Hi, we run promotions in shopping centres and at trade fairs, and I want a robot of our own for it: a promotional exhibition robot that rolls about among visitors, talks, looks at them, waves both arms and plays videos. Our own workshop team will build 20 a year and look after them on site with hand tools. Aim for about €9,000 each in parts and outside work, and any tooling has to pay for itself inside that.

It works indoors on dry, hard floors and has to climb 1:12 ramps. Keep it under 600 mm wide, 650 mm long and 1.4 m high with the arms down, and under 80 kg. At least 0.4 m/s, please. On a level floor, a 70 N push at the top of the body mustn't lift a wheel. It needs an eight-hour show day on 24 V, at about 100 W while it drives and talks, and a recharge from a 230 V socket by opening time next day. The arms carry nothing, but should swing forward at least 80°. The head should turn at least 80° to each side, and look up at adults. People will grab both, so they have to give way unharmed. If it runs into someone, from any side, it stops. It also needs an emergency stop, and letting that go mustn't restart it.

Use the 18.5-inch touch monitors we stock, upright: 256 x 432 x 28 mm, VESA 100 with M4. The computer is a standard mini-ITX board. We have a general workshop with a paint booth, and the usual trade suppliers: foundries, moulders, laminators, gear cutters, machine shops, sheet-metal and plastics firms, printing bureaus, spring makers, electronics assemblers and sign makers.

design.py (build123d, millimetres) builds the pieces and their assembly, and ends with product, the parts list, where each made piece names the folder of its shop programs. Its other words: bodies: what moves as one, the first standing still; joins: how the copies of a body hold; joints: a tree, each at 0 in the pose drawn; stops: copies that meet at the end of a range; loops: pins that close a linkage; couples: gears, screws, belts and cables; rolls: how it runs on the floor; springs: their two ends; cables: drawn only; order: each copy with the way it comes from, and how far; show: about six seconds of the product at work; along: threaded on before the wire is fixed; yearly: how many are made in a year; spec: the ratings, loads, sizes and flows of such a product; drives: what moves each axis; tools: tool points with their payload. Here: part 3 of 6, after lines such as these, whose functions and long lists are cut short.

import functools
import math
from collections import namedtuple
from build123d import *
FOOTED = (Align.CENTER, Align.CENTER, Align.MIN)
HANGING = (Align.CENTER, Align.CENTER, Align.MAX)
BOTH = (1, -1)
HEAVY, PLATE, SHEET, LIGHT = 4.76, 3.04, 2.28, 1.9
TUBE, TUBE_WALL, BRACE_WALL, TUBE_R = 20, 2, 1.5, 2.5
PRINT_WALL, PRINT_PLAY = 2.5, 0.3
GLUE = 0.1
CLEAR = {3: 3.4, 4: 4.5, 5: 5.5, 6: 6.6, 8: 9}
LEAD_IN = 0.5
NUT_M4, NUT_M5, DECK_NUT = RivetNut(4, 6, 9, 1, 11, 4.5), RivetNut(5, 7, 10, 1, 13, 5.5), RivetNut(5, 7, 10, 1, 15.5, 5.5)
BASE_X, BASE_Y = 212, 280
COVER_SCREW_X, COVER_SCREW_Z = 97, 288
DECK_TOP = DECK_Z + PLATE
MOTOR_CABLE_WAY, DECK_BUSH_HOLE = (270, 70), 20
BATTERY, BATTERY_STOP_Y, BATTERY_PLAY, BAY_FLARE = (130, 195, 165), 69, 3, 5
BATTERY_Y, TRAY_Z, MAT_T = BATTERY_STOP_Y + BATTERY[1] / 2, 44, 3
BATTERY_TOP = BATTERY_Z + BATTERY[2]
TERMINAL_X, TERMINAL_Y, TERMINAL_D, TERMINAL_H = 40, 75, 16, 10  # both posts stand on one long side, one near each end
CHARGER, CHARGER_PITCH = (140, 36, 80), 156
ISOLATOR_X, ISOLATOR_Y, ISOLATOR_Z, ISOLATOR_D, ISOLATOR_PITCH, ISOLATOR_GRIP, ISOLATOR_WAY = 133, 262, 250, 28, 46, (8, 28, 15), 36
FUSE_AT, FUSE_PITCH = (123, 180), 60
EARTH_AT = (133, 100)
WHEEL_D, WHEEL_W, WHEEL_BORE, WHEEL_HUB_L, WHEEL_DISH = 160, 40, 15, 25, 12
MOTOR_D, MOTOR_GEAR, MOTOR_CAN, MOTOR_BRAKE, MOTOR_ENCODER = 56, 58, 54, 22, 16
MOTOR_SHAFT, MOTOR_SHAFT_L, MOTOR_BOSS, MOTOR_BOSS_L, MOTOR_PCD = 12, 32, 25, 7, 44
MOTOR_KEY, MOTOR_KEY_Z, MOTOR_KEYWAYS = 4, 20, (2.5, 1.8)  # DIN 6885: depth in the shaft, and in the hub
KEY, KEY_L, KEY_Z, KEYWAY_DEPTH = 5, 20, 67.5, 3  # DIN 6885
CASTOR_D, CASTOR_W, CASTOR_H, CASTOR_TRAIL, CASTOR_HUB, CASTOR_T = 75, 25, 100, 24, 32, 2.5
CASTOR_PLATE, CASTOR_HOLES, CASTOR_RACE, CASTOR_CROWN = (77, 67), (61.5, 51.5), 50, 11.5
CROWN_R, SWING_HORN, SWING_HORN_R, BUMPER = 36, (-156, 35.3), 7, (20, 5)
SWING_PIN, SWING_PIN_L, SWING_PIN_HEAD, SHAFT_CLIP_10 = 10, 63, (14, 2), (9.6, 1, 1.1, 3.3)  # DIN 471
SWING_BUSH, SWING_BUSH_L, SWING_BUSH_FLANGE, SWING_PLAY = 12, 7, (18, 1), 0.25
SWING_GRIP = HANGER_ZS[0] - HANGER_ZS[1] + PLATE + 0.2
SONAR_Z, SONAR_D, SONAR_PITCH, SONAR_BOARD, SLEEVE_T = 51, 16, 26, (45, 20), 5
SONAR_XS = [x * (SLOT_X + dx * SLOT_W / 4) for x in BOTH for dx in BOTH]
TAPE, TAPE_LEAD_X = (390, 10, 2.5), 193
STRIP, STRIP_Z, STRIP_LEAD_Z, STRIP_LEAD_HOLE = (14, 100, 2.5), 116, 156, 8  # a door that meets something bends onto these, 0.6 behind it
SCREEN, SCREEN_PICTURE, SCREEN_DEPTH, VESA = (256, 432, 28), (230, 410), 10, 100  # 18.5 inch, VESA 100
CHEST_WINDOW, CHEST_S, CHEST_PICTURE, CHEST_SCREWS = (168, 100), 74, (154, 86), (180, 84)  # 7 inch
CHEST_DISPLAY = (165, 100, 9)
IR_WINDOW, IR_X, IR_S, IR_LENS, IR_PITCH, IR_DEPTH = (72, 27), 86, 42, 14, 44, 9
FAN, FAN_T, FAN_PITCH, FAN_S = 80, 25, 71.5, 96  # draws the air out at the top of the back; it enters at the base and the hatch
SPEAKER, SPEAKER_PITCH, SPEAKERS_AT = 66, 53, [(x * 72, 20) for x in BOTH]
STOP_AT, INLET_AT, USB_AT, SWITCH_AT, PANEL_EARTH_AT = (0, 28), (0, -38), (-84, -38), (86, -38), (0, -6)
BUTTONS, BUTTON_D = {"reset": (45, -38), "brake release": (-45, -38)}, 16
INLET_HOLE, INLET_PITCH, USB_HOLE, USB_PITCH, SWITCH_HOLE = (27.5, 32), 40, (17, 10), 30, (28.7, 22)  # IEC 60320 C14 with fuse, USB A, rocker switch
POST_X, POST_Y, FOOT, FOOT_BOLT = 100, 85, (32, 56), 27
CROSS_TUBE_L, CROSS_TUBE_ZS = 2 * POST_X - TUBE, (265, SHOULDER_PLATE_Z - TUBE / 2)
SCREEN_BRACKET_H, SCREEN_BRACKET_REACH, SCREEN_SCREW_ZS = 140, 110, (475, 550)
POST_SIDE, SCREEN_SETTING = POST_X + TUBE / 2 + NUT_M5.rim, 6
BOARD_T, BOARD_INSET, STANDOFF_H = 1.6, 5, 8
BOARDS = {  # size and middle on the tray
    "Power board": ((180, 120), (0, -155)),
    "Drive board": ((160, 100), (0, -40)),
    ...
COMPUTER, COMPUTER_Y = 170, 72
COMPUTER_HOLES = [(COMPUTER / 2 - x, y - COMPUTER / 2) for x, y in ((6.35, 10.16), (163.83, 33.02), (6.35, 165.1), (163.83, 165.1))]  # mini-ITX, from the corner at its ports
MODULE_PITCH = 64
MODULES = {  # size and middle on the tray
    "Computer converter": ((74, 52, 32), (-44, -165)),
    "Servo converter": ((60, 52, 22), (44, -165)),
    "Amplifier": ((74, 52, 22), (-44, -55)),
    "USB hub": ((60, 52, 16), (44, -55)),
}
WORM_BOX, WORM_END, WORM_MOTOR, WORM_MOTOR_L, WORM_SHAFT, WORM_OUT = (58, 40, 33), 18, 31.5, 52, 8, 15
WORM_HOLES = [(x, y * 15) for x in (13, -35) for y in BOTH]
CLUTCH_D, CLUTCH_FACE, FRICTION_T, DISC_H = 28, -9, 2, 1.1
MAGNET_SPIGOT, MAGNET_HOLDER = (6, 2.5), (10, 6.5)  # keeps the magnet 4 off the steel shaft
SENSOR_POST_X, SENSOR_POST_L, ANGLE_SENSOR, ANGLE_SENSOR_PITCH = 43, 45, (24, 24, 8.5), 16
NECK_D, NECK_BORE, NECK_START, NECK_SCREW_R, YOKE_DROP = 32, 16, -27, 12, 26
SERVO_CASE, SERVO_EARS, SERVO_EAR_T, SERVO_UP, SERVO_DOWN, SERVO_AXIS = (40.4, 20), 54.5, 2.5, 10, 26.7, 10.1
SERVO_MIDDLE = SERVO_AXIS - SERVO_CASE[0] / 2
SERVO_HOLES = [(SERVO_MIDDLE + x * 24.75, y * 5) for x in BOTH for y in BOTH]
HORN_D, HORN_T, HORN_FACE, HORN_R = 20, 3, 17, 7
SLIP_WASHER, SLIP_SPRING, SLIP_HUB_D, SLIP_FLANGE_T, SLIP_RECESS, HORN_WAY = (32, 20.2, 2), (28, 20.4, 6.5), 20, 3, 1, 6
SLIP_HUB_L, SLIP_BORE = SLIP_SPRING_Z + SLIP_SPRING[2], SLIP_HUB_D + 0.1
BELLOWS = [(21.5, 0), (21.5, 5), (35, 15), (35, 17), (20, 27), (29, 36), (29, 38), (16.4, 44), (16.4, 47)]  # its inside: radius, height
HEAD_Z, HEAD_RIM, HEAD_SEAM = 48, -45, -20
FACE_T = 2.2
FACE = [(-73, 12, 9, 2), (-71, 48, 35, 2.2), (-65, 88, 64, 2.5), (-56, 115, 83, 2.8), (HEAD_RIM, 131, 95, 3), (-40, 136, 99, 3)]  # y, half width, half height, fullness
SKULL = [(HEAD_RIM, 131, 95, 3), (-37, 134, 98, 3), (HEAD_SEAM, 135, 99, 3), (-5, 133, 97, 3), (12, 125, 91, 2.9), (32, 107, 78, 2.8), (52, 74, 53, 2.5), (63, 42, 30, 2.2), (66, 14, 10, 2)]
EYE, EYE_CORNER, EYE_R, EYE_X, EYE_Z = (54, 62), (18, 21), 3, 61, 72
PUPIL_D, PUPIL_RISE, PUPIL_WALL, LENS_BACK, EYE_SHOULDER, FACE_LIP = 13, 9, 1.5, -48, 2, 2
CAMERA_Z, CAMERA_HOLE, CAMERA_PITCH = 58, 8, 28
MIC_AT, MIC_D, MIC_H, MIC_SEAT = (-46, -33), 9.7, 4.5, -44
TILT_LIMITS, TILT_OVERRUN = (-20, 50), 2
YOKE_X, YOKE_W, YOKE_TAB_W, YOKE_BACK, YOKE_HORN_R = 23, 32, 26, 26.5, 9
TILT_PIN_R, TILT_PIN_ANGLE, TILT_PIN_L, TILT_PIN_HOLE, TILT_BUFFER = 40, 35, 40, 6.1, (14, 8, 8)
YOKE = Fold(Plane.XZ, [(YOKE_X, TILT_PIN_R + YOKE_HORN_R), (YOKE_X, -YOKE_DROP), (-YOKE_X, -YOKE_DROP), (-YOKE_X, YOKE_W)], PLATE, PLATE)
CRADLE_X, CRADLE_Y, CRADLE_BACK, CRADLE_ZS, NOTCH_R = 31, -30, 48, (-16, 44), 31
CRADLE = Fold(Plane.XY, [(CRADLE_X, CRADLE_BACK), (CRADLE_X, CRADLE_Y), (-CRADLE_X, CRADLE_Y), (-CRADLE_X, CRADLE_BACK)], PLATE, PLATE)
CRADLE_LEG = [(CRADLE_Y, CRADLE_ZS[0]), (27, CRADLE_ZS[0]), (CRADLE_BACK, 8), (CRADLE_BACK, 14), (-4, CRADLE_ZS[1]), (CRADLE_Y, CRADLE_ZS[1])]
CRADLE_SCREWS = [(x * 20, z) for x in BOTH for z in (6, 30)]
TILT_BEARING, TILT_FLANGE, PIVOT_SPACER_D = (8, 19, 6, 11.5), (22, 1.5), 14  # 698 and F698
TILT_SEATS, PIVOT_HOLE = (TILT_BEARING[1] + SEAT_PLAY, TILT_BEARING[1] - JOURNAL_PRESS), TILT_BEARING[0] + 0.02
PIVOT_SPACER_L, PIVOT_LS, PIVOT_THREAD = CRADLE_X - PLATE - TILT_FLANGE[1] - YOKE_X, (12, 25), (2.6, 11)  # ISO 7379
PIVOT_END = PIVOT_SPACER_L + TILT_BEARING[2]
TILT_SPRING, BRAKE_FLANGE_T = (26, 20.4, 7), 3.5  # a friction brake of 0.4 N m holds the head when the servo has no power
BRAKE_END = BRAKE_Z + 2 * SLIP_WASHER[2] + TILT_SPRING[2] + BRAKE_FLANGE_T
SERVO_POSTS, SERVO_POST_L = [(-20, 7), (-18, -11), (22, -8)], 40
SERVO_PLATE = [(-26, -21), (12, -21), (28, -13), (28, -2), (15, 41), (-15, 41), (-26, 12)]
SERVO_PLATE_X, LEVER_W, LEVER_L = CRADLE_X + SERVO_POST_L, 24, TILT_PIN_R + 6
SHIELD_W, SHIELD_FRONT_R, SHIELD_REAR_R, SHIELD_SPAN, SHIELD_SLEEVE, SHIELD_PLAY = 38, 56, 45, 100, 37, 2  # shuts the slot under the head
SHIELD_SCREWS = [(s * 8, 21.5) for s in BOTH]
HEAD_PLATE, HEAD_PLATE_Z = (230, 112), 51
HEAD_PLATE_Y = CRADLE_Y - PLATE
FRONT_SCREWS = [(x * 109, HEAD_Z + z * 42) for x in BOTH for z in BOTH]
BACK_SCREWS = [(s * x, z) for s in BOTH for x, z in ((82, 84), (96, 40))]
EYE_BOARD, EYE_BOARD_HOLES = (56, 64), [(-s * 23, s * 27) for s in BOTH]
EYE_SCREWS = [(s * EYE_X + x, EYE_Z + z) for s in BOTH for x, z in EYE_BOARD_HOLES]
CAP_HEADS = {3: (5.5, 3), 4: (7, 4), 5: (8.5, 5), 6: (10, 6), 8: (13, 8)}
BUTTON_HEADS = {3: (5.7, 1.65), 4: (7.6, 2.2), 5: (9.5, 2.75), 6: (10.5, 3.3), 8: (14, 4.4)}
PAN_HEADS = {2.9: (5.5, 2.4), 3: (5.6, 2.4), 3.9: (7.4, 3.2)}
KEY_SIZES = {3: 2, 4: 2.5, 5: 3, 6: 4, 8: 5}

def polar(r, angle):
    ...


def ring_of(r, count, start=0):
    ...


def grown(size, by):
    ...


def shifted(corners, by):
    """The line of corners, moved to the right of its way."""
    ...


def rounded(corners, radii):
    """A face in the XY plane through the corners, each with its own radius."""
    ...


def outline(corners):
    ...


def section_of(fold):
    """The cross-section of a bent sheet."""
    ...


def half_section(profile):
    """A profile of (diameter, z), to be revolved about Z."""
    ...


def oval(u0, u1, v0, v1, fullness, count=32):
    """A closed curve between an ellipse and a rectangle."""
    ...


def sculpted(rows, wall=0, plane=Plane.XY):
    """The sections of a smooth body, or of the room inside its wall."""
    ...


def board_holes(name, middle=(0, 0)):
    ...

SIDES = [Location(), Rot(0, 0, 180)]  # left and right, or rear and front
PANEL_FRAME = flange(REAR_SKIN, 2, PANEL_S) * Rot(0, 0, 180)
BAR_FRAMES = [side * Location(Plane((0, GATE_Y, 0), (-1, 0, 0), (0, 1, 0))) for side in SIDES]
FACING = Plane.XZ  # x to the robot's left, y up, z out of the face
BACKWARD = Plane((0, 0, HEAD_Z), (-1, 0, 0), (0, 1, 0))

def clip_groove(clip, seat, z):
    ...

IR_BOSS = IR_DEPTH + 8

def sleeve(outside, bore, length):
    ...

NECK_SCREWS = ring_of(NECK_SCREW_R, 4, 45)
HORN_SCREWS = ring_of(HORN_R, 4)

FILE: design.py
# ---------------------------------------------------------------- head

TILT_PIN_AT = polar(TILT_PIN_R, 90 - TILT_PIN_ANGLE)


def make_yoke():
    with BuildPart() as yoke:
        extrude(section_of(YOKE), YOKE_W, both=True)
        with BuildSketch(Plane.YZ):
            Rectangle(YOKE_W, YOKE_DROP, align=(Align.CENTER, Align.MAX))
            Circle(YOKE_W / 2)
            SlotCenterPoint(Vector(TILT_PIN_AT) / 2, TILT_PIN_AT, 2 * YOKE_HORN_R)
        extrude(amount=YOKE_X, both=True, mode=Mode.INTERSECT)
        with BuildSketch(Plane.YZ):  # only the left leg has the horn
            with Locations((0, YOKE_W)):
                Rectangle(4 * YOKE_W, 2 * YOKE_W)
            Circle(YOKE_W / 2, mode=Mode.SUBTRACT)
        extrude(amount=-YOKE_X, mode=Mode.SUBTRACT)
        with BuildSketch(Plane.XY.offset(-YOKE_DROP)):  # the tab for the shield
            with Locations((0, YOKE_BACK / 2)):
                RectangleRounded(YOKE_TAB_W, YOKE_BACK, 2)
        extrude(amount=PLATE)
        with Locations((0, 0, -YOKE_DROP)):
            Hole(NECK_BORE / 2, 2 * PLATE)
            with Locations(NECK_SCREWS + SHIELD_SCREWS):
                Hole(CLEAR[3] / 2, 2 * PLATE)
        with Locations(Plane.YZ):  # reamed in line for the pivots' shoulders
            Hole(PIVOT_HOLE / 2)
            with Locations(TILT_PIN_AT):
                Hole(TILT_PIN_HOLE / 2)
    return yoke.part


PIVOT_SPACER = [(TILT_BEARING[3], PIVOT_SPACER_L), (TILT_BEARING[3], PIVOT_SPACER_L - 0.5), (PIVOT_SPACER_D, PIVOT_SPACER_L - 0.5), (PIVOT_SPACER_D, 0)]


def make_pivot_spacer():
    """A pivot screw clamps the bearing's inner ring and this sleeve onto the yoke."""
    with BuildPart() as spacer:
        revolve(half_section([(PIVOT_HOLE, PIVOT_SPACER_L), *PIVOT_SPACER, (PIVOT_HOLE, 0)]), Axis.Z)
    return spacer.part


BRAKE_SLEEVE_L = BRAKE_END - PIVOT_END
BRAKE_SLEEVE = [(TILT_BEARING[3], BRAKE_SLEEVE_L), (TILT_BEARING[3], BRAKE_SLEEVE_L - 0.5), (SLIP_HUB_D - 2 * LEAD_IN, BRAKE_SLEEVE_L - 0.5), (SLIP_HUB_D, BRAKE_SLEEVE_L - 0.5 - LEAD_IN),
                (SLIP_HUB_D, BRAKE_FLANGE_T), (SLIP_WASHER[0], BRAKE_FLANGE_T)]


def make_brake_sleeve():
    """Carries the tilt brake's spring outside the cradle; the pivot screw draws it in until its nose seats on the bearing's inner ring."""
    with BuildPart() as brake:
        revolve(half_section([(PIVOT_HOLE, BRAKE_SLEEVE_L), *BRAKE_SLEEVE, (SLIP_WASHER[0], 0), (PIVOT_HOLE, 0)]), Axis.Z)
    return brake.part


def make_tilt_lever():
    """The driven plate of the tilt clutch; its fork takes only torque from the yoke's pin."""
    with BuildPart() as lever:
        with BuildSketch():
            Circle(SLIP_WASHER[0] / 2)
            with Locations((LEVER_L / 2, 0)):
                RectangleRounded(LEVER_L, LEVER_W, 2)
            with Locations((LEVER_L, 0)):
                SlotCenterToCenter(2 * (LEVER_L - TILT_PIN_R + 2), TILT_BUFFER[0], mode=Mode.SUBTRACT)
            Circle(SLIP_BORE / 2, mode=Mode.SUBTRACT)
        extrude(amount=HEAVY)
    return lever.part


def make_servo_plate():
    """Holds the tilt servo on the tilt axis; x runs to the rear, and y up."""
    with BuildPart() as plate:
        with BuildSketch():
            add(rounded(SERVO_PLATE, [4] * len(SERVO_PLATE)))
            with Locations((0, -SERVO_MIDDLE)):
                Rectangle(*grown(SERVO_CASE, 0.4)[::-1], mode=Mode.SUBTRACT)
            with Locations([(y, -x) for x, y in SERVO_HOLES]):
                Circle(3 / 2, mode=Mode.SUBTRACT)
            with Locations(SERVO_POSTS):
                Circle(CLEAR[3] / 2, mode=Mode.SUBTRACT)
        extrude(amount=PLATE)
    return plate.part


def make_neck_shield():
    """Two bands round the tilt axis, each close behind its end of the head's slot, so that no finger enters it."""
    half, inner, floor = SHIELD_W / 2, SHIELD_REAR_R - PRINT_WALL, SHIELD_FRONT_R - PRINT_WALL
    channel = [(half - PRINT_WALL, -floor), (half - PRINT_WALL, -inner), (half, -inner), (half, -SHIELD_FRONT_R)]
    with BuildPart() as shield:
        with Locations((0, 0, -YOKE_DROP)), Locations(SHIELD_SCREWS):
            Cylinder(3.5, SHIELD_REAR_R - YOKE_DROP, align=HANGING)
            Hole(2.3 / 2, 9)
        Cylinder(SHIELD_REAR_R - 1, SHIELD_W, rotation=(0, 90, 0), mode=Mode.INTERSECT)
        revolve(Plane.XZ * outline([(-half, -inner), (half, -inner), (half, -SHIELD_REAR_R), (-half, -SHIELD_REAR_R)]), Axis.X, SHIELD_SPAN)
        revolve(Plane.XZ * outline(channel + [(-x, z) for x, z in channel[::-1]]), -Axis.X, SHIELD_SPAN)
        with Locations((0, 0, -SHIELD_FRONT_R)):
            Cylinder(SHIELD_SLEEVE / 2, 20, align=FOOTED)
        Hole(NECK_D / 2 + PRINT_PLAY)
    return shield.part


def stop_notch():
    """The way of the yoke's pin through the cradle's left leg; its sleeve meets the two flanks just past the ends of the range."""
    flanks = [[Vector(polar(r, angle)) + Vector(polar(TILT_BUFFER[0] / 2, angle + s * 90)) for r in (NOTCH_R, 2 * TILT_PIN_R)[::s]]
              for s, limit in zip(BOTH, TILT_LIMITS[::-1]) for angle in [90 - TILT_PIN_ANGLE + limit + s * TILT_OVERRUN]]
    return rounded(flanks[1] + flanks[0], [0, 4, 4, 0])


def make_tilt_cradle():
    with BuildPart() as cradle:
        extrude(Pos(0, 0, CRADLE_ZS[0]) * section_of(CRADLE), CRADLE_ZS[1] - CRADLE_ZS[0], dir=(0, 0, 1))
        with BuildSketch(Plane.YZ):
            add(outline(CRADLE_LEG))
        extrude(amount=CRADLE_X, both=True, mode=Mode.INTERSECT)
        extrude(Plane.YZ * stop_notch(), CRADLE_X, dir=(1, 0, 0), mode=Mode.SUBTRACT)
        with BuildSketch(Plane.YZ):  # the right leg is only as large as the brake's face
            Polygon((CRADLE_Y + 3 * PLATE, CRADLE_ZS[1]), (YOKE_W / 2 + 1, 10), (YOKE_W / 2 + 1, CRADLE_ZS[0]), (CRADLE_BACK, CRADLE_ZS[0]), (CRADLE_BACK, CRADLE_ZS[1]), align=None)
        extrude(amount=-CRADLE_X, mode=Mode.SUBTRACT)
        for s, seat in zip(BOTH, TILT_SEATS):
            with Locations(Location((s * CRADLE_X, 0, 0), (0, s * 90, 0))):
                Hole(seat / 2, PLATE)
        with Locations(Plane.YZ.offset(CRADLE_X)), Locations(SERVO_POSTS):
            Hole(3 / 2, PLATE)
        with Locations(FACING.offset(-CRADLE_Y)), Locations(CRADLE_SCREWS):
            Hole(3 / 2, 2 * PLATE)
    return cradle.part


def make_head_plate():
    """Carries eyes and camera, and both head shells; y is the height above the tilt axis."""
    with BuildPart() as plate:
        with BuildSketch():
            with Locations((0, HEAD_PLATE_Z)):
                RectangleRounded(*HEAD_PLATE, 8)
            with Locations(CRADLE_SCREWS + FRONT_SCREWS + [(s * CAMERA_PITCH / 2, CAMERA_Z) for s in BOTH]):
                Circle(CLEAR[3] / 2, mode=Mode.SUBTRACT)
            with Locations(BACK_SCREWS + EYE_SCREWS):
                Circle(3 / 2, mode=Mode.SUBTRACT)
            with Locations((0, CAMERA_Z)):
                Circle(7, mode=Mode.SUBTRACT)
            with Locations([(s * EYE_X, EYE_Z + PUPIL_RISE) for s in BOTH]):
                Circle(13, mode=Mode.SUBTRACT)
        extrude(amount=PLATE)
    return plate.part


def head_rows(rows):
    return [(y, -a, a, -b, b, fullness) for y, a, b, fullness in rows]


@functools.cache
def skull_form(wall=0):
    with BuildPart() as form:
        loft(sculpted(head_rows(SKULL), wall, BACKWARD))
    return form.part


@functools.cache
def face_form(wall=0):
    with BuildPart() as form:
        loft(sculpted(head_rows(FACE), wall, BACKWARD))
    return form.part


@functools.cache
def neck_way():
    """The room that the neck and its shield sweep through the head's underside as it tilts."""
    half, reach = SHIELD_W / 2 + SHIELD_PLAY, 80
    line = shifted([polar(reach, TILT_LIMITS[0] - 90), (0, 0), polar(reach, TILT_LIMITS[1] - 90)], -half)
    with BuildPart() as way:
        extrude(Plane.YZ * outline([*line, (reach, -reach)]), half, both=True)
        fillet([e for e in way.edges() if abs(e.center().X) > 1 and e.length > reach and e.center().Z > -0.6 * reach], 5)
        Cylinder(SHIELD_REAR_R + 1, 2 * half, rotation=(0, 90, 0))
    return way.part

def make_head_front():
    rim = SKULL[0]
    with BuildPart() as front:
        add(skull_form(PRINT_WALL))
        split(bisect_by=Plane.XZ.offset(-HEAD_RIM - PRINT_WALL), keep=Keep.BOTTOM)
        with BuildSketch(FACING.offset(-HEAD_PLATE_Y)):  # lugs for the head plate
            with Locations([(x + math.copysign(20, x), z) for x, z in FRONT_SCREWS]):
                SlotCenterToCenter(40, 9)
        extrude(amount=HEAD_PLATE_Y - HEAD_RIM, mode=Mode.SUBTRACT)
        with Locations((*MIC_AT, MIC_SEAT + MIC_H)):
            Cylinder(MIC_D / 2 + 2, 20, align=HANGING, mode=Mode.SUBTRACT)
        room = front.part
        add(skull_form(), mode=Mode.REPLACE)
        add(room, mode=Mode.SUBTRACT)
        split(bisect_by=Plane.XZ.offset(-HEAD_SEAM))
        with BuildPart():  # the lip that centres the face
            add(face_form(FACE_T + PRINT_PLAY))
            split(bisect_by=Plane.XZ.offset(FACE_LIP - HEAD_RIM), keep=Keep.BOTTOM)
            split(bisect_by=Plane.XZ.offset(-HEAD_RIM))
        extrude(Face(BACKWARD.offset(HEAD_RIM) * oval(*head_rows([(0, rim[1] - 8, rim[2] - 8, rim[3])])[0][1:])), PRINT_WALL + 0.5, both=True, mode=Mode.SUBTRACT)
        with Locations(FACING.offset(-HEAD_PLATE_Y)), Locations(FRONT_SCREWS):
            Hole(2.3 / 2, 9)
        with Locations((*MIC_AT, MIC_SEAT)):
            Cylinder(MIC_D / 2 + PRINT_PLAY, MIC_H + 1, align=FOOTED, mode=Mode.SUBTRACT)
            Cylinder(1.5, 20, align=HANGING, mode=Mode.SUBTRACT)
        add(neck_way(), mode=Mode.SUBTRACT)
    return front.part


BACK_SCREW_SEAT = CRADLE_Y + 3


def make_head_back():
    _, a, b, fullness = SKULL[2]
    lip = lambda inset, y: Face(BACKWARD.offset(y) * oval(inset - a, a - inset, inset - b, b - inset, fullness))
    with BuildPart() as back:
        add(skull_form(PRINT_WALL))
        with Locations(FACING), Locations(BACK_SCREWS):
            Cylinder(5.5, 200, mode=Mode.SUBTRACT)
        room = back.part
        add(skull_form(), mode=Mode.REPLACE)
        add(room, mode=Mode.SUBTRACT)
        split(bisect_by=Plane.XZ.offset(-HEAD_SEAM), keep=Keep.BOTTOM)
        with BuildPart():  # the lip that enters the front shell
            extrude(lip(PRINT_WALL + 0.5, HEAD_SEAM), 3, dir=(0, -1, 0))
            extrude(lip(PRINT_WALL - 1, HEAD_SEAM), 3, dir=(0, 1, 0))
            extrude(lip(PRINT_WALL + 2.3, HEAD_SEAM), 4, both=True, mode=Mode.SUBTRACT)
        with Locations(FACING.offset(-CRADLE_Y)), Locations(BACK_SCREWS):
            Cylinder(5.5, HEAD_SEAM - CRADLE_Y, align=HANGING)
            Hole(CLEAR[3] / 2, 10)
        with Locations(FACING.offset(-BACK_SCREW_SEAT)), Locations(BACK_SCREWS):
            Cylinder(3.7, 100, align=HANGING, mode=Mode.SUBTRACT)
        add(neck_way(), mode=Mode.SUBTRACT)
    return back.part


def eye_outline(by=0):
    """An eye's octagon, or a line so far outside it."""
    w, h = EYE[0] / 2, EYE[1] / 2
    half = [(w, EYE_CORNER[1] - h), (w, h - EYE_CORNER[1]), (w - EYE_CORNER[0], h), (EYE_CORNER[0] - w, h)]
    corners = half + [(-x, -y) for x, y in half]
    return rounded(shifted([corners[-1], *corners, corners[0]], by)[1:-1], [EYE_R + by] * 8)


def make_face():
    with BuildPart() as face:
        add(face_form())
        add(face_form(FACE_T), mode=Mode.SUBTRACT)
        split(bisect_by=Plane.XZ.offset(GLUE - HEAD_RIM))
        with BuildSketch(FACING):
            with Locations([(s * EYE_X, EYE_Z) for s in BOTH]):
                add(eye_outline())
            with Locations((0, CAMERA_Z)):
                Circle(CAMERA_HOLE / 2)
        extrude(amount=100, mode=Mode.SUBTRACT)
    return face.part


def make_left_eye():
    """The window of an LED matrix: its front lies flush in the face, and its shoulder is glued behind it."""
    with BuildPart() as eye:
        for by, under in ((-PRINT_PLAY, 0), (EYE_SHOULDER, FACE_T + GLUE)):
            with BuildPart():
                with BuildSketch(FACING.offset(-LENS_BACK)):
                    with Locations((EYE_X, EYE_Z)):
                        add(eye_outline(by))
                extrude(amount=40)
                add(face_form(under), mode=Mode.INTERSECT)
        with BuildPart(mode=Mode.SUBTRACT):
            with BuildSketch(FACING.offset(-LENS_BACK)):
                with Locations((EYE_X, EYE_Z)):
                    add(eye_outline(-1.9))
                with Locations((EYE_X, EYE_Z + PUPIL_RISE)):
                    Circle(PUPIL_D / 2 + PUPIL_WALL, mode=Mode.SUBTRACT)
            extrude(amount=40)
            add(face_form(FACE_T), mode=Mode.INTERSECT)
        with Locations(FACING.offset(PUPIL_WALL - LENS_BACK)), Locations((EYE_X, EYE_Z + PUPIL_RISE)):  # the pupil: a closed well, with no LED behind it
            Cylinder(PUPIL_D / 2, 40, align=FOOTED, mode=Mode.SUBTRACT)
    return eye.part


def make_right_eye():
    with BuildPart() as eye:
        add(make_left_eye())
        mirror(about=Plane.YZ, mode=Mode.REPLACE)
    return eye.part


# ---------------------------------------------------------------- circuit boards

def bare_board(size, holes, radius=3):
    with BuildPart() as board:
        with BuildSketch():
            RectangleRounded(*size, radius)
            with Locations(holes):
                Circle(3.2 / 2, mode=Mode.SUBTRACT)
        extrude(amount=BOARD_T)
    return board.part


def make_power_board():
    return bare_board(BOARDS["Power board"][0], board_holes("Power board"))


def make_drive_board():
    return bare_board(BOARDS["Drive board"][0], board_holes("Drive board"))


def make_joint_board():
    return bare_board(BOARDS["Joint board"][0], board_holes("Joint board"))


def make_sensor_board():
    return bare_board(BOARDS["Sensor board"][0], board_holes("Sensor board"))


def make_light_board():
    return bare_board(BOARDS["Light board"][0], board_holes("Light board"))


def make_eye_board():
    return bare_board(EYE_BOARD, EYE_BOARD_HOLES)


# ---------------------------------------------------------------- standard parts

def hexagon(across_flats):
    return outline(ring_of(across_flats / math.sqrt(3), 6))


def screw(d, length, head, recess, tip=None):
    """A head's profile of (diameter, z) on a shank that points to -z."""
    point, run = tip or (0.78 * d, 0.12 * d)
    with BuildPart() as part:
        revolve(half_section([(0, -length), (point, -length), (d, run - length), *head, (0, head[-1][1])]), Axis.Z)
        extrude(Pos(0, 0, head[-1][1]) * recess, 0.42 * d, dir=(0, 0, -1), mode=Mode.SUBTRACT)
    return part.part


def make_cap_screw(d, length):
    across, high = CAP_HEADS[d]
    return screw(d, length, [(d, 0), (across, 0), (across, 0.9 * high), (0.9 * across, high)], hexagon(KEY_SIZES[d] + 1))


def make_button_screw(d, length):
    across, high = BUTTON_HEADS[d]
    return screw(d, length, [(d, 0), (across, 0), (across, 0.15 * high), (0.9 * across, 0.4 * high), (0.68 * across, 0.76 * high), (0.42 * across, high)], hexagon(KEY_SIZES[d]))


def make_countersunk_screw(d, length):
    return screw(d, length, [(d, -0.62 * d), (2.24 * d, 0)], hexagon(KEY_SIZES[d]))


def make_set_screw(d, length):
    return screw(d, length, [(d, 0)], hexagon(d / 2))


def make_pan_screw(d, length, tip=None):
    across, high = PAN_HEADS[d]
    with BuildSketch() as cross:
        Rectangle(0.9 * d, 0.25 * d)
        Rectangle(0.25 * d, 0.9 * d)
    return screw(d, length, [(d, 0), (across, 0), (across, 0.45 * high), (0.6 * across, high)], cross.sketch, tip)


def make_tapping_screw(d, length):
    return make_pan_screw(d, length, (0.2 * d, 0.8 * d))


def make_nut(d, across_flats, high, collar=0):
    with BuildPart() as nut:
        extrude(hexagon(across_flats), high)
        if collar:
            Cylinder(0.44 * across_flats, high + collar, align=FOOTED)
        Hole(d / 2)
    return nut.part


def make_rivet_nut(size):
    # Drawn as sold; setting folds its neck into a collar behind the sheet, and draws the thread 2 mm nearer
    end, body = size.rim - size.length, size.hole - 0.1
    with BuildPart() as nut:
        revolve(half_section([(size.d, end), (body - 0.8, end), (body, end + 0.4), (body, 0), (size.head, 0), (size.head, size.rim),
                              (size.d + 0.6, size.rim), (size.d + 0.6, end + size.thread), (size.d, end + size.thread)]), Axis.Z)
    return nut.part


def make_standoff(d, across_flats, length, stud):
    with BuildPart() as standoff:
        extrude(hexagon(across_flats), length)
        Cylinder(d / 2, stud, align=HANGING)
        with Locations((0, 0, length)):
            Hole(d / 2, 2 * d)
    return standoff.part


def make_inner_ring(bearing):
    return sleeve(bearing[3], bearing[0], bearing[2])


def make_outer_ring(bearing, rim=None):
    with BuildPart() as ring:
        Cylinder(bearing[1] / 2, bearing[2], align=FOOTED)
        chamfer(ring.edges().filter_by(GeomType.CIRCLE), 0.3)
        if rim:
            Cylinder(rim[0] / 2, rim[1], align=FOOTED)
        Hole(bearing[3] / 2 + 0.1)
        with Locations((0, 0, 0), (0, 0, bearing[2])):  # the seals lie back from the faces
            Hole((0.7 * bearing[1] + 0.3 * bearing[3]) / 2, 0.3)
    return ring.part


def circlip(clip, way, outer, inner):
    """Sprung into its groove, between two circles of (radius, shift); way is 1 on a shaft and -1 in a bore."""
    groove, thickness, _, lug = clip
    eye = groove / 2 + way * 0.52 * lug
    eyes = [polar(eye, s * math.degrees(lug / eye) - 90) for s in BOTH]
    with BuildPart() as ring:
        with BuildSketch():
            for (r, shift), mode in ((outer, Mode.ADD), (inner, Mode.SUBTRACT)):
                with Locations((0, shift)):
                    Circle(r, mode=mode)
            with Locations(eyes):
                Circle(0.48 * lug - 0.05)
                Circle(0.2 * lug, mode=Mode.SUBTRACT)
            Rectangle(1.2 * lug, groove, align=(Align.CENTER, Align.MAX), mode=Mode.SUBTRACT)
        extrude(amount=thickness)
    return ring.part


def make_shaft_circlip(clip):
    return circlip(clip, 1, (clip[0] / 2 + 0.48 * clip[3], 0.12 * clip[3]), (clip[0] / 2, 0))


def make_bore_circlip(clip):
    return circlip(clip, -1, (clip[0] / 2, 0), (clip[0] / 2 - 0.55 * clip[3], -0.14 * clip[3]))


def make_disc_spring():
    with BuildPart() as disc:
        revolve(half_section([(25, 0), (25, 0.9), (12.2, DISC_H), (12.2, DISC_H - 0.9)]), Axis.Z)
    return disc.part


def make_pin(d, length):
    with BuildPart() as pin:
        Cylinder(d / 2, length, align=FOOTED)
        chamfer(pin.edges().filter_by(GeomType.CIRCLE), d / 20)
    return pin.part


def make_key(size):
    with BuildPart() as key:
        with BuildSketch():
            SlotOverall(KEY_L, size)
        extrude(amount=size)
    return key.part


def make_swing_pin():
    with BuildPart() as pin:
        revolve(half_section([(0, -SWING_PIN_L), (SWING_PIN - 2, -SWING_PIN_L), (SWING_PIN, 1 - SWING_PIN_L), (SWING_PIN, 0), (SWING_PIN_HEAD[0], 0), SWING_PIN_HEAD, (0, SWING_PIN_HEAD[1])]), Axis.Z)
        revolve(clip_groove(SHAFT_CLIP_10, SWING_PIN + 2, -SWING_GRIP - SHAFT_CLIP_10[2]), Axis.Z, mode=Mode.SUBTRACT)
    return pin.part


def make_swing_bush():
    flange_d, flange_t = SWING_BUSH_FLANGE
    with BuildPart() as bush:
        Cylinder(flange_d / 2, flange_t, align=FOOTED)
        Cylinder(SWING_BUSH / 2 + 0.02, SWING_BUSH_L - flange_t, align=HANGING)
        Hole(SWING_PIN / 2 + 0.03)
    return bush.part


def make_angle_magnet():
    with BuildPart() as magnet:
        Cylinder(MAGNET_SPIGOT[0] / 2, MAGNET_SPIGOT[1], align=FOOTED)
        Cylinder(MAGNET_HOLDER[0] / 2, MAGNET_HOLDER[1], align=HANGING)
    return magnet.part


def make_deck_bush():
    body, bore = DECK_BUSH_HOLE - 0.2, DECK_BUSH_HOLE - 2.6
    with BuildPart() as bush:
        revolve(half_section([(bore, 1.5), (body + 4, 1.5), (body + 4, 0), (body, 0), (body, -PLATE - 0.2), (body + 1.4, -PLATE - 0.2), (body - 0.6, -9), (bore, -9)]), Axis.Z)
        with Locations((0, 0, -1)), PolarLocations(0, 2, angular_range=180):  # four fingers
            Box(2 * body, 2, 9, align=HANGING, mode=Mode.SUBTRACT)
    return bush.part


def make_edging(slot, t, lip=2.5, high=2):
    """A rubber edge round a slot, in a sheet that lies under z = 0."""
    with BuildPart() as edging:
        for by, top, deep, mode in ((lip, high, high, Mode.ADD), (0, 0, t, Mode.ADD), (lip, -t, high, Mode.ADD), (-lip, high, t + 2 * high, Mode.SUBTRACT)):
            with BuildSketch(Plane.XY.offset(top)):
                SlotOverall(*grown(slot, by))
            extrude(amount=-deep, mode=mode)
    return edging.part


def make_shoulder_screw(length):
    neck, d = -PIVOT_THREAD[0], TILT_BEARING[0]
    return screw(6, PIVOT_THREAD[1], [(6, neck), (4.6, neck), (4.6, 0), (d, 0), (d, length), (13, length), (13, length + 5.5)], hexagon(4))


def make_bumper():
    with BuildPart() as bumper:
        Cone(0.42 * BUMPER[0], BUMPER[0] / 2, BUMPER[1], align=HANGING)
    return bumper.part


LUG_T, LUG_REACH = 0.8, 3.5


def make_lug(d):
    """A crimped ring terminal; its barrel points along +x."""
    with BuildPart() as lug:
        Cylinder(d, LUG_T, align=FOOTED)
        Box(LUG_REACH * d, 0.8 * d, LUG_T, align=(Align.MIN, Align.CENTER, Align.MIN))
        with Locations(Location((LUG_REACH * d, 0, d / 2 + 0.2), (0, 90, 0))):
            Cylinder(d / 2, 2 * d, align=HANGING)
        Hole(d / 2 + 0.2)
    return lug.part


def make_terminal_boot():
    """Pushed over a battery's post, its screw and its lug."""
    with BuildPart() as boot:
        Cylinder(TERMINAL_D / 2 + 2.5, 16)
        Box(24, 12, 16, align=(Align.MIN, Align.CENTER, Align.CENTER))
        with Locations((0, 0, 6.5)):
            Cylinder(TERMINAL_D / 2 - 0.1, 16, align=HANGING, mode=Mode.SUBTRACT)
            Box(24, 7, 16, align=(Align.MIN, Align.CENTER, Align.MAX), mode=Mode.SUBTRACT)
    return boot.part


# ---------------------------------------------------------------- bought drives and wheels

MOTOR_CARRIER, MOTOR_THREAD_L, MOTOR_LEADS = (24, 6, -17), 10, {"motor": -80, "brake": -123, "encoder": -142}


def make_wheel_motor():
    can, end, boss = -MOTOR_GEAR, -MOTOR_GEAR - MOTOR_CAN - MOTOR_BRAKE, MOTOR_BOSS - 0.02
    with BuildPart() as motor:
        revolve(half_section([(0, end - MOTOR_ENCODER), (44, end - MOTOR_ENCODER), (46, end), (MOTOR_D - 2, end), (MOTOR_D - 2, can), (MOTOR_D, can), (MOTOR_D, 0),
                              (boss, 0), (boss, MOTOR_BOSS_L - LEAD_IN), (boss - 2 * LEAD_IN, MOTOR_BOSS_L), (0, MOTOR_BOSS_L)]), Axis.Z)
        with Locations([Location((0, MOTOR_D / 2, z), (-90, 0, 0)) for z in MOTOR_LEADS.values()]):  # outlets of its three leads
            Cylinder(5, 8, align=HANGING)
        Hole(MOTOR_SHAFT / 2 + 0.05, -MOTOR_CARRIER[2])
        with Locations((0, 0, MOTOR_CARRIER[2])):  # room of the last planet carrier, which holds the shaft endwise
            Cylinder(MOTOR_CARRIER[0] / 2 + 0.1, MOTOR_CARRIER[1] + 0.2, mode=Mode.SUBTRACT)
        with Locations(ring_of(MOTOR_PCD / 2, 4, 45)):
            Hole(5 / 2, MOTOR_THREAD_L)
    return motor.part


MOTOR_KEY_SEAT = Plane((MOTOR_SHAFT / 2 - MOTOR_KEYWAYS[0], 0, MOTOR_KEY_Z), (0, 0, 1), (1, 0, 0))


def make_wheel_motor_shaft():
    with BuildPart() as shaft:
        with Locations((0, 0, MOTOR_SHAFT_L)):
            Cylinder(MOTOR_SHAFT / 2, MOTOR_SHAFT_L - MOTOR_CARRIER[2], align=HANGING)
        chamfer(shaft.edges().filter_by(GeomType.CIRCLE), 0.4)
        with Locations((0, 0, MOTOR_CARRIER[2])):
            Cylinder(MOTOR_CARRIER[0] / 2, MOTOR_CARRIER[1])
        with BuildSketch(MOTOR_KEY_SEAT):
            SlotOverall(KEY_L, MOTOR_KEY)
        extrude(amount=MOTOR_KEY, mode=Mode.SUBTRACT)
    return shaft.part


WHEEL_RIM = 130


def make_wheel_centre():
    near, far = -WHEEL_DISH, WHEEL_W - WHEEL_DISH
    with BuildPart() as centre:
        revolve(half_section([(WHEEL_BORE, 0), (36, 0), (40, 4), (WHEEL_RIM - 12, 5), (WHEEL_RIM - 7, near), (WHEEL_RIM, near), (WHEEL_RIM, far), (WHEEL_RIM - 7, far),
                              (WHEEL_RIM - 12, 11), (40, 12), (36, WHEEL_HUB_L), (WHEEL_BORE, WHEEL_HUB_L)]), Axis.Z)
        Box(KEY, WHEEL_BORE / 2 + 2.3, WHEEL_W, align=(Align.CENTER, Align.MIN, Align.MIN), mode=Mode.SUBTRACT)
        with Locations(ring_of(40, 6)):
            Hole(11)
    return centre.part


def make_wheel_tyre():
    with BuildPart() as tyre:
        Cylinder(WHEEL_D / 2, WHEEL_W, align=FOOTED)
        fillet(tyre.edges().filter_by(GeomType.CIRCLE), 7)
        Hole(WHEEL_RIM / 2)
    return tyre.part


def make_castor_plate():
    with BuildPart() as plate:
        with BuildSketch():
            RectangleRounded(*CASTOR_PLATE, 6)
            with GridLocations(*CASTOR_HOLES, 2, 2):
                Circle(8.2 / 2, mode=Mode.SUBTRACT)
        extrude(amount=-CASTOR_T)
        revolve(half_section([(0, -CASTOR_T), (36, -CASTOR_T), (46, -6.8), (10, -6.8), (10, -14.2), (14.8, -14.2), (10, -16.6), (0, -16.6)]), Axis.Z)  # upper race and king pin
    return plate.part


def make_castor_fork():
    """The wheel trails at +y."""
    axle = CASTOR_D / 2 - CASTOR_H
    with BuildPart() as fork:
        with BuildSketch(Plane.XZ):
            with Locations((0, -CASTOR_CROWN - CASTOR_H)):
                RectangleRounded(CASTOR_HUB + 2 * CASTOR_T, 2 * CASTOR_H, 2.5 * CASTOR_T)
                RectangleRounded(CASTOR_HUB, 2 * (CASTOR_H - CASTOR_T), 1.5 * CASTOR_T, mode=Mode.SUBTRACT)
        extrude(amount=CASTOR_D, both=True)
        extrude(Plane.YZ * rounded([(-CASTOR_RACE / 2, -CASTOR_CROWN), (-CASTOR_RACE / 2, -20), (CASTOR_TRAIL - 7, axle - 11), (CASTOR_TRAIL + 13, axle - 11), (CASTOR_RACE / 2, -CASTOR_CROWN)], [0, 0, 8, 8, 0]),
                CASTOR_D, both=True, mode=Mode.INTERSECT)
        with Locations((0, 0, -CASTOR_CROWN)):  # lower race
            Cone(CASTOR_RACE / 2, 23, 4.5, align=FOOTED)
            Hole(5.1, 10)
        with Locations(Location((0, CASTOR_TRAIL, axle), (0, 90, 0))):
            Cylinder(4, CASTOR_HUB + 13)
    return fork.part


def make_castor_wheel():
    with BuildPart() as wheel:
        Cylinder(CASTOR_D / 2, CASTOR_W)
        fillet(wheel.edges().filter_by(GeomType.CIRCLE), 4)
        with Locations([(0, 0, s * CASTOR_W / 2) for s in BOTH]):
            Hole(25, 7)
        Cylinder(9, CASTOR_HUB - 0.4)
        Hole(4.1)
    return wheel.part


WORM_BACK, WORM_TAG_L, WORM_THREAD_L, WORM_FLAT = WORM_END - WORM_BOX[0] - WORM_MOTOR_L, 8, 6, 3


def make_worm_motor():
    with BuildPart() as motor:
        with Locations((WORM_END - WORM_BOX[0] / 2, 0)):
            Box(*WORM_BOX, align=HANGING)
        fillet(motor.edges().filter_by(Axis.Z), 3)
        Cylinder(13 / 2, 1, align=FOOTED)
        with Locations(Location((WORM_BACK, 0, -WORM_BOX[2] / 2), (0, 90, 0))):
            Cylinder(WORM_MOTOR / 2, WORM_MOTOR_L, align=FOOTED)
            Cylinder(6.3, 2.4, align=HANGING)
            with GridLocations(0, 21, 1, 2):  # solder tags
                Box(2.8, 0.5, WORM_TAG_L, align=HANGING)
        Hole(WORM_SHAFT / 2 + 0.05)
        with Locations(WORM_HOLES):
            Hole(4 / 2, WORM_THREAD_L)
    return motor.part


def make_worm_motor_shaft():
    with BuildPart() as shaft:
        with Locations((0, 0, WORM_OUT)):
            Cylinder(WORM_SHAFT / 2, WORM_BOX[2] + WORM_OUT, align=HANGING)
        chamfer(shaft.edges().filter_by(GeomType.CIRCLE), 0.4)
        with Locations((0, WORM_FLAT, WORM_OUT)):
            Box(WORM_SHAFT, WORM_SHAFT, 12, align=(Align.CENTER, Align.MIN, Align.MAX), mode=Mode.SUBTRACT)
    return shaft.part


SERVO_LEAD = (SERVO_AXIS, 0, 4 - SERVO_DOWN)


def make_servo_case():
    with BuildPart() as case:
        with Locations((SERVO_MIDDLE, 0, -SERVO_DOWN)):
            Box(*SERVO_CASE, SERVO_UP + SERVO_DOWN, align=FOOTED)
        fillet(case.edges().filter_by(Axis.Z), 1)
        with BuildSketch():
            with Locations((SERVO_MIDDLE, 0)):
                RectangleRounded(SERVO_EARS, SERVO_CASE[1], 1.6)
            with Locations(SERVO_HOLES):
                Circle(4.4 / 2, mode=Mode.SUBTRACT)
        extrude(amount=SERVO_EAR_T)
        with Locations((0, 0, SERVO_UP)):
            Cylinder(13 / 2, 1.6, align=FOOTED)
            Hole(3.05, 2)
    return case.part


def make_servo_horn():
    with BuildPart() as horn:
        revolve(half_section([(0, SERVO_UP - 1.9), (5.9, SERVO_UP - 1.9), (5.9, 12), (8.5, 12), (8.5, HORN_FACE - HORN_T), (HORN_D, HORN_FACE - HORN_T), (HORN_D, HORN_FACE), (0, HORN_FACE)]), Axis.Z)
        with Locations((0, 0, HORN_FACE)), Locations(HORN_SCREWS):
            Hole(3 / 2, HORN_T)
    return horn.part


def make_bellows():
    with BuildPart() as bellows:
        revolve(Plane.XZ * rounded(BELLOWS + [(r + 2, z) for r, z in BELLOWS[::-1]], [0, *[1] * 7, 0] * 2), Axis.Z)
    return bellows.part


# ---------------------------------------------------------------- bought electrics

def casing(size, radius=2):
    with BuildPart() as case:
        Box(*size, align=FOOTED)
        fillet(case.edges().filter_by(Axis.Z), radius)
    return case.part


TERMINALS = [(TERMINAL_X, s * TERMINAL_Y) for s in BOTH]


def make_battery():
    with BuildPart() as battery:
        Box(*BATTERY, align=FOOTED)
        chamfer(battery.edges(), 3)
        with Locations((0, 0, BATTERY[2])), Locations(TERMINALS):
            Cylinder(TERMINAL_D / 2, TERMINAL_H, align=FOOTED)
        with Locations((0, 0, BATTERY[2] + TERMINAL_H)), Locations(TERMINALS):
            Hole(6 / 2, 12)
    return battery.part


CHARGER_SCREWS, CHARGER_EAR_T = [(s * CHARGER_PITCH / 2, 0) for s in BOTH], 2


def make_charger():
    with BuildPart() as charger:
        add(casing((CHARGER_PITCH + 14, 24, CHARGER_EAR_T), 4))
        add(casing(CHARGER, 4))
        with Locations((0, 0, CHARGER[2])), GridLocations(0, 6, 1, 5):  # cooling ribs
            Box(CHARGER[0] - 30, 3, 8, mode=Mode.SUBTRACT)
        with Locations(CHARGER_SCREWS):
            Hole(CLEAR[4] / 2)
    return charger.part


EAR_T, ISOLATOR_H, FUSE_H, STUD_Y = 5, 40, 24, 10


def flanged_switchgear(pitch, body):
    """A moulded body with two screw ears along y."""
    with BuildPart() as unit:
        with BuildSketch():
            SlotOverall(pitch + 14, 20, rotation=90)
            with GridLocations(0, pitch, 1, 2):
                Circle(CLEAR[4] / 2, mode=Mode.SUBTRACT)
        extrude(amount=EAR_T)
        add(casing(body, 6))
        with Locations((0, 0, body[2])), GridLocations(0, 2 * STUD_Y, 1, 2):  # terminal studs
            Cylinder(3, 8, align=FOOTED)
    return unit.part


def make_isolator():
    with BuildPart() as isolator:
        add(flanged_switchgear(ISOLATOR_PITCH, (38, 34, ISOLATOR_H)))
        Cylinder(ISOLATOR_D / 2, 14, align=HANGING)
        with Locations((0, 0, -14)):
            Hole(6.1, 12)
        with Locations((0, 0, -2)):
            Cylinder(8.1, 2.2, align=HANGING, mode=Mode.SUBTRACT)
    return isolator.part


def make_isolator_key():
    with BuildPart() as key:
        with Locations((0, 0, -2.1)):
            Cylinder(6, 14, align=HANGING)
            Cylinder(8, 2, align=HANGING)
        with Locations((0, 0, -15 - ISOLATOR_GRIP[2])):
            add(casing(ISOLATOR_GRIP, 3))
    return key.part


def make_fuse_holder():
    return flanged_switchgear(FUSE_PITCH, (24, 46, FUSE_H))


SONAR_PLUG = (0, SONAR_BOARD[1] / 2, -BOARD_T - 3)


def make_sonar():
    with BuildPart() as sonar:
        Box(*SONAR_BOARD, BOARD_T, align=HANGING)
        with Locations(SONAR_PLUG):
            Box(12, 7, 6, align=(Align.CENTER, Align.MAX, Align.CENTER))
        with GridLocations(SONAR_PITCH, 0, 2, 1):
            Cylinder(SONAR_D / 2, 12, align=FOOTED)
        with Locations((0, 0, 12)), GridLocations(SONAR_PITCH, 0, 2, 1):
            Hole(SONAR_D / 2 - 1.5, 1)
    return sonar.part


def make_led_tape():
    return casing(TAPE, 1)


def make_contact_strip():
    return casing(STRIP, 1)


GLASS_T, GLASS_ROOM = 1, 1.5


def make_display_glass(picture):
    with BuildPart() as glass:
        Box(*picture, GLASS_T, align=HANGING)
    return glass.part


def make_monitor():
    """The origin is the middle of its face."""
    with BuildPart() as monitor:
        Box(*SCREEN, align=HANGING)
        fillet(monitor.edges().filter_by(Axis.Z), 4)
        add(make_display_glass(grown(SCREEN_PICTURE, GLASS_ROOM)), mode=Mode.SUBTRACT)
        with Locations((0, 0, -SCREEN[2])), GridLocations(VESA, VESA, 2, 2):
            Hole(4 / 2, 8)
    return monitor.part


def make_chest_display():
    with BuildPart() as display:
        Box(*CHEST_DISPLAY, align=HANGING)
        add(make_display_glass(grown(CHEST_PICTURE, GLASS_ROOM)), mode=Mode.SUBTRACT)
        with BuildSketch(Plane.XY.offset(-CHEST_DISPLAY[2])):
            RectangleRounded(*grown(CHEST_SCREWS, 5), 3)
            with GridLocations(*CHEST_SCREWS, 2, 2):
                Circle(CLEAR[3] / 2, mode=Mode.SUBTRACT)
        extrude(amount=BOARD_T)
    return display.part


IR_PLUG = (0, 0, -BOARD_T - 6)


def make_ir_sensor():
    with BuildPart() as sensor:
        with BuildSketch():
            RectangleRounded(IR_PITCH + 10, 18, 3)
            with GridLocations(IR_PITCH, 0, 2, 1):
                Circle(CLEAR[3] / 2, mode=Mode.SUBTRACT)
        extrude(amount=-BOARD_T)
        with Locations(IR_PLUG):
            Box(10, 6, 6, align=FOOTED)
    return sensor.part


def make_ir_lens():
    with BuildPart() as lens:
        Cylinder(IR_LENS / 2, IR_BOSS - 3, align=FOOTED)
        fillet(lens.edges().sort_by(Axis.Z)[-1], 3)
    return lens.part


PORT_BLOCK = (140, 26, 28)


def make_computer():
    with BuildPart() as computer:
        with BuildSketch():
            RectangleRounded(COMPUTER, COMPUTER, 2)
            with Locations(COMPUTER_HOLES):
                Circle(CLEAR[3] / 2, mode=Mode.SUBTRACT)
        extrude(amount=BOARD_T)
        with Locations((0, (PORT_BLOCK[1] - COMPUTER) / 2, BOARD_T)):
            Box(*PORT_BLOCK, align=FOOTED)
        with Locations((15, 0, BOARD_T)):  # heat sink
            Box(78, 80, 6, align=FOOTED)
            with GridLocations(7.6, 0, 11, 1):
                Box(2, 80, 30, align=FOOTED)
        with Locations((15, 0, BOARD_T + 30)):  # its fan
            Box(78, 80, 15, align=FOOTED)
            Cylinder(37, 15, align=FOOTED, mode=Mode.SUBTRACT)
            Cylinder(16, 14, align=FOOTED)
        with Locations((-52, 10, BOARD_T)):  # memory and disk
            Box(30, 70, 9, align=FOOTED)
    return computer.part


MODULE_EAR_T = 2


def make_module(name):
    """A potted or cased unit with two ears; its terminals are on its top."""
    size = MODULES[name][0]
    with BuildPart() as module:
        with BuildSketch():
            RectangleRounded(14, MODULE_PITCH + 9, 4)
            with GridLocations(0, MODULE_PITCH, 1, 2):
                Circle(CLEAR[3] / 2, mode=Mode.SUBTRACT)
        extrude(amount=MODULE_EAR_T)
        add(casing(size))
        with Locations((0, 0, size[2])), GridLocations(0, 24, 1, 2):
            Box(size[0] - 10, 3, 6, mode=Mode.SUBTRACT)
    return module.part


SPEAKER_FLANGE, SPEAKER_TAGS = 0.8, (0, -27, -20)


def make_speaker():
    with BuildPart() as speaker:
        with BuildSketch():
            RectangleRounded(SPEAKER, SPEAKER, 7)
            with GridLocations(SPEAKER_PITCH, SPEAKER_PITCH, 2, 2):
                Circle(3.6 / 2, mode=Mode.SUBTRACT)
            Circle(28, mode=Mode.SUBTRACT)
        extrude(amount=SPEAKER_FLANGE)
        revolve(half_section([(0, -33), (43, -33), (45, -30), (45, -19), (51, -19), (60, 0), (57, 1), (52, 3), (47, 1), (19, -15), (0, -12)]), Axis.Z)
        with Locations(SPEAKER_TAGS):
            Box(10, 7, 1, align=(Align.CENTER, Align.MIN, Align.CENTER))
    return speaker.part


FAN_FLANGE, FAN_BORE, FAN_HUB = 4, 76.4, 35


def make_fan_frame():
    with BuildPart() as frame:
        with BuildSketch(Plane.XY, Plane.XY.offset(FAN_T - FAN_FLANGE)):
            RectangleRounded(FAN, FAN, 3.5)
        extrude(amount=FAN_FLANGE)
        Cylinder(FAN / 2 - 0.2, FAN_T, align=FOOTED)
        Hole(FAN_BORE / 2)
        Cylinder(FAN_HUB / 2, 3, align=FOOTED)
        with PolarLocations(0, 2, angular_range=180):  # struts
            Box(FAN - 2, 4, 3, align=FOOTED)
        with GridLocations(FAN_PITCH, FAN_PITCH, 2, 2):
            Hole(4.3 / 2)
    return frame.part


def make_fan_rotor():
    with BuildPart() as rotor:
        with Locations((0, 0, 14)), PolarLocations(26, 7):
            Box(21, 22, 1.2, rotation=(40, 0, 0))
        with Locations((0, 0, 3)):
            Cylinder(FAN_BORE / 2 - 1, FAN_T, align=FOOTED, mode=Mode.INTERSECT)
            Cylinder(FAN_HUB / 2, FAN_T - 3.5, align=FOOTED)
    return rotor.part


GUARD_T = 2


def make_fan_guard():
    with BuildPart() as guard:
        with BuildSketch():
            for r in range(FAN // 2, 10, -8):
                Circle(r)
                Circle(r - 2, mode=Mode.SUBTRACT)
            with PolarLocations(0, 2, 45, 180):
                Rectangle(FAN_PITCH * math.sqrt(2), 2)
            with GridLocations(FAN_PITCH, FAN_PITCH, 2, 2):
                Circle(4.2)
                Circle(CLEAR[4] / 2, mode=Mode.SUBTRACT)
        extrude(amount=GUARD_T)
    return guard.part


def make_cable_bush():
    with BuildPart() as bush:
        revolve(half_section([(13, -9), (NECK_BORE - 1, -9), (NECK_BORE + 0.5, -7), (NECK_BORE + 0.5, 0), (18, 0), (18, 1.5), (15, 1.5), (13, 0.5)]), Axis.Z)
    return bush.part


STOP_D, STOP_NECK, STOP_TRAVEL, STOP_DEEP = 22, 13, 5, 47


def make_stop_body():
    with BuildPart() as body:
        revolve(half_section([(0, -STOP_NECK), (STOP_D, -STOP_NECK), (STOP_D, 0), (29.5, 0), (29.5, 10), (27.5, 11), (18.3, 11), (18.3, 10.2 - STOP_TRAVEL), (0, 10.2 - STOP_TRAVEL)]), Axis.Z)
    return body.part


def make_stop_head():
    with BuildPart() as head:
        revolve(Plane.XZ * rounded([(0, 10.2), (9, 10.2), (9, 20), (20, 20), (20, 39), (0, 39)], [0, 0, 0, 1.5, 9.5, 0]), Axis.Z)
    return head.part


def make_stop_contacts():
    with BuildPart() as contacts:
        with Locations((0, 0, -STOP_NECK - 6)):
            add(casing((29.5, 29.5, 6)))
            with GridLocations(10, 0, 2, 1):
                Box(9.7, 38, STOP_DEEP - STOP_NECK - 6, align=HANGING)
    return contacts.part


BUTTON_CAP, BUTTON_CAP_T, BUTTON_RIM, BUTTON_TRAVEL, BUTTON_THREAD_L, BUTTON_DEEP, BUTTON_TAB_L = 12, 2.5, 2, 2.5, 15, 26, 7
BUTTON_NUT, BUTTON_NUT_ZS = 18, (-2, -5)


def make_button_body():
    floor = BUTTON_RIM - BUTTON_CAP_T - BUTTON_TRAVEL - 0.1
    with BuildPart() as body:
        revolve(half_section([(0, -BUTTON_DEEP), (BUTTON_D - 2, -BUTTON_DEEP), (BUTTON_D - 2, -BUTTON_THREAD_L), (BUTTON_D, -BUTTON_THREAD_L), (BUTTON_D, 0), (BUTTON_D + 2, 0),
                              (BUTTON_D + 2, BUTTON_RIM - 0.8), (BUTTON_D + 0.4, BUTTON_RIM), (BUTTON_CAP + 0.2, BUTTON_RIM), (BUTTON_CAP + 0.2, floor), (0, floor)]), Axis.Z)
        with Locations((0, 0, -BUTTON_DEEP)), GridLocations(4, 0, 3, 1):  # solder tags
            Box(0.5, 2.8, BUTTON_TAB_L, align=HANGING)
            with Locations(Location((0, 0, 2 - BUTTON_TAB_L), (0, 90, 0))):
                Cylinder(0.6, 1, mode=Mode.SUBTRACT)
    return body.part


def make_button_cap():
    with BuildPart() as cap:
        with Locations((0, 0, BUTTON_RIM - BUTTON_CAP_T)):
            Cylinder(BUTTON_CAP / 2, BUTTON_CAP_T + 0.3, align=FOOTED)
        fillet(cap.edges().sort_by(Axis.Z)[-1], 0.25)
    return cap.part


def make_button_nut():
    with BuildPart() as nut:
        with BuildSketch(Plane.XY.offset(BUTTON_NUT_ZS[0])):
            RegularPolygon(BUTTON_NUT / 2, 6, major_radius=False)
            Circle(BUTTON_D / 2 + 0.04, mode=Mode.SUBTRACT)
        extrude(amount=BUTTON_NUT_ZS[1] - BUTTON_NUT_ZS[0])
    return nut.part


SOCKET_FLANGE_T, INLET_DEEP, USB_DEEP, TAB_L = 3, 24, 28, 8
INLET_PINS = {"live": (-7, 3), "earth": (0, 7), "neutral": (7, 3)}


def panel_socket(hole, pitch, deep, mouth, rise=0):
    with BuildPart() as socket:
        with BuildSketch():
            RectangleRounded(pitch + 10, hole[1] + 4, 5)
            with GridLocations(pitch, 0, 2, 1):
                Circle(CLEAR[3] / 2, mode=Mode.SUBTRACT)
        extrude(amount=SOCKET_FLANGE_T)
        with Locations((0, 0, -deep)):
            add(casing((*grown(hole, -0.3), deep), 2))
        with Locations((0, rise, SOCKET_FLANGE_T)):
            Box(*mouth, 16.5, align=HANGING, mode=Mode.SUBTRACT)
    return socket.part


def make_inlet():
    with BuildPart() as inlet:
        add(panel_socket(INLET_HOLE, INLET_PITCH, INLET_DEEP, (24.6, 16.6), 5))
        with Locations([(x, y, -14) for x, y in INLET_PINS.values()]):
            Box(2, 4, 15.5, align=FOOTED)
            Box(0.8, 4.8, INLET_DEEP + TAB_L - 14, align=HANGING)
        with Locations((0, 0, SOCKET_FLANGE_T)):
            with GridLocations(INLET_PITCH, 0, 2, 1):
                CounterSinkHole(CLEAR[3] / 2, 2.24 * 3 / 2, SOCKET_FLANGE_T, 90)
            with Locations((0, -10.2)):  # fuse drawer
                Box(24, 8, 1, align=HANGING, mode=Mode.SUBTRACT)
    return inlet.part


def make_usb_socket():
    return panel_socket(USB_HOLE, USB_PITCH, USB_DEEP, (13, 6))


SWITCH_RIM, SWITCH_DEEP, SWITCH_TILT, SWITCH_TAB_L = 2.2, 17, 8, 9


def make_switch_housing():
    end = SWITCH_HOLE[0] / 2 - 0.3
    with BuildPart() as housing:
        add(casing((31, 25, SWITCH_RIM), 1))
        Box(*grown(SWITCH_HOLE, -0.25), SWITCH_DEEP, align=HANGING)
        extrude(Plane.XZ * outline([(end, -0.8), (end + 0.75, -3.4), (end, -11), (-end, -11), (-end - 0.75, -3.4), (-end, -0.8)]), 4.8, both=True)  # snap wedges
        with Locations((0, 0, -5.6)):
            Box(26.2, 20.3, SWITCH_DEEP, align=FOOTED, mode=Mode.SUBTRACT)
        with Locations(Location((0, 0, SWITCH_RIM / 2), (90, 0, 0))):
            Cylinder(0.65, 21.2, mode=Mode.SUBTRACT)
        with Locations((5, 0, -SWITCH_DEEP)), GridLocations(10, 11, 2, 2):
            Box(0.8, 6.3, SWITCH_TAB_L, align=HANGING)
    return housing.part

def make_switch_rocker():
    r, top = 12.9, 1.4
    wing = top + r * math.tan(math.radians(SWITCH_TILT))
    with BuildPart() as rocker:
        with BuildSketch(Plane.XZ):
            Circle(r)
            Polygon((0, top), (-r, wing), (-r, -2), (r, -2), (r, wing), align=None, mode=Mode.INTERSECT)
        extrude(amount=10, both=True)
        Cylinder(0.6, 21.1, rotation=(90, 0, 0))
    return rocker.part


def make_angle_sensor():
    with BuildPart() as sensor:
        add(casing(ANGLE_SENSOR, 3))
        with GridLocations(ANGLE_SENSOR_PITCH, 0, 2, 1):
            Hole(3 / 2, 6)
    return sensor.part


def make_camera():
    with BuildPart() as camera:
        add(casing((38, 38, 18), 3))
        revolve(half_section([(0, 0), (14, 0), (14, 36), (9, 36), (7, 35), (0, 35.5)]), Axis.Z)
        with GridLocations(CAMERA_PITCH, 0, 2, 1):
            Hole(3 / 2, 6)
    return camera.part


# ---------------------------------------------------------------- places

def places(frames, points, z=0, turn=Location()):
    """The same pattern of points on each of the frames."""
    return [frame * Pos(x, y, z) * turn for frame in frames for x, y in points]


def levels(frames, *zs, turn=Location()):
    return [frame * Pos(0, 0, z) * turn for frame in frames for z in zs]


def spot(frame, x=0, y=0, z=0):
    return (frame * Pos(x, y, z)).position


WORLD, ALONG_X, ALONG_Y = Location(), Rot(0, 90, 0), Rot(-90, 0, 0)
BATTERY_FRAMES = [side * Pos(0, BATTERY_Y) for side in SIDES]
TERMINAL_FRAMES = places(BATTERY_FRAMES, TERMINALS, BATTERY_TOP + TERMINAL_H, Rot(0, 0, -90))
EARTH_FRAMES = [Pos(*EARTH_AT, DECK_TOP) * Rot(0, 0, -90), PANEL_FRAME * Pos(PANEL_EARTH_AT) * Rot(0, 180, 0)]
ISOLATOR_FRAME, FUSE_FRAME = Location(Plane((ISOLATOR_X, ISOLATOR_Y, ISOLATOR_Z), (0, 0, 1), (0, -1, 0))), Pos(*FUSE_AT, DECK_TOP)
CHARGER_FRAME = Pos(0, -POST_Y, CROSS_TUBE_ZS[0] + TUBE / 2 + NUT_M4.rim)
HOLES_UP = Location(Plane((0, 0, 0), (0, 0, 1), (1, 0, 0)))  # a tube along x
CROSS_TUBE_FRAMES = [Pos(-CROSS_TUBE_L / 2, s * POST_Y, z) * HOLES_UP for s in BOTH for z in CROSS_TUBE_ZS[::s]]
COVER_SCREW_FRAMES = places(SIDES, [(s * COVER_SCREW_X, BASE_Y) for s in BOTH], COVER_SCREW_Z, ALONG_Y)
SCREEN_SCREW_FRAMES = levels([Pos(0, -POST_Y) * side * Pos(POST_SIDE + SHEET, 0) for side in SIDES], *SCREEN_SCREW_ZS, turn=ALONG_X)
SONAR_FRAMES = places(BAR_FRAMES, [(x, SONAR_Z) for x in SONAR_XS], -SLEEVE_T)
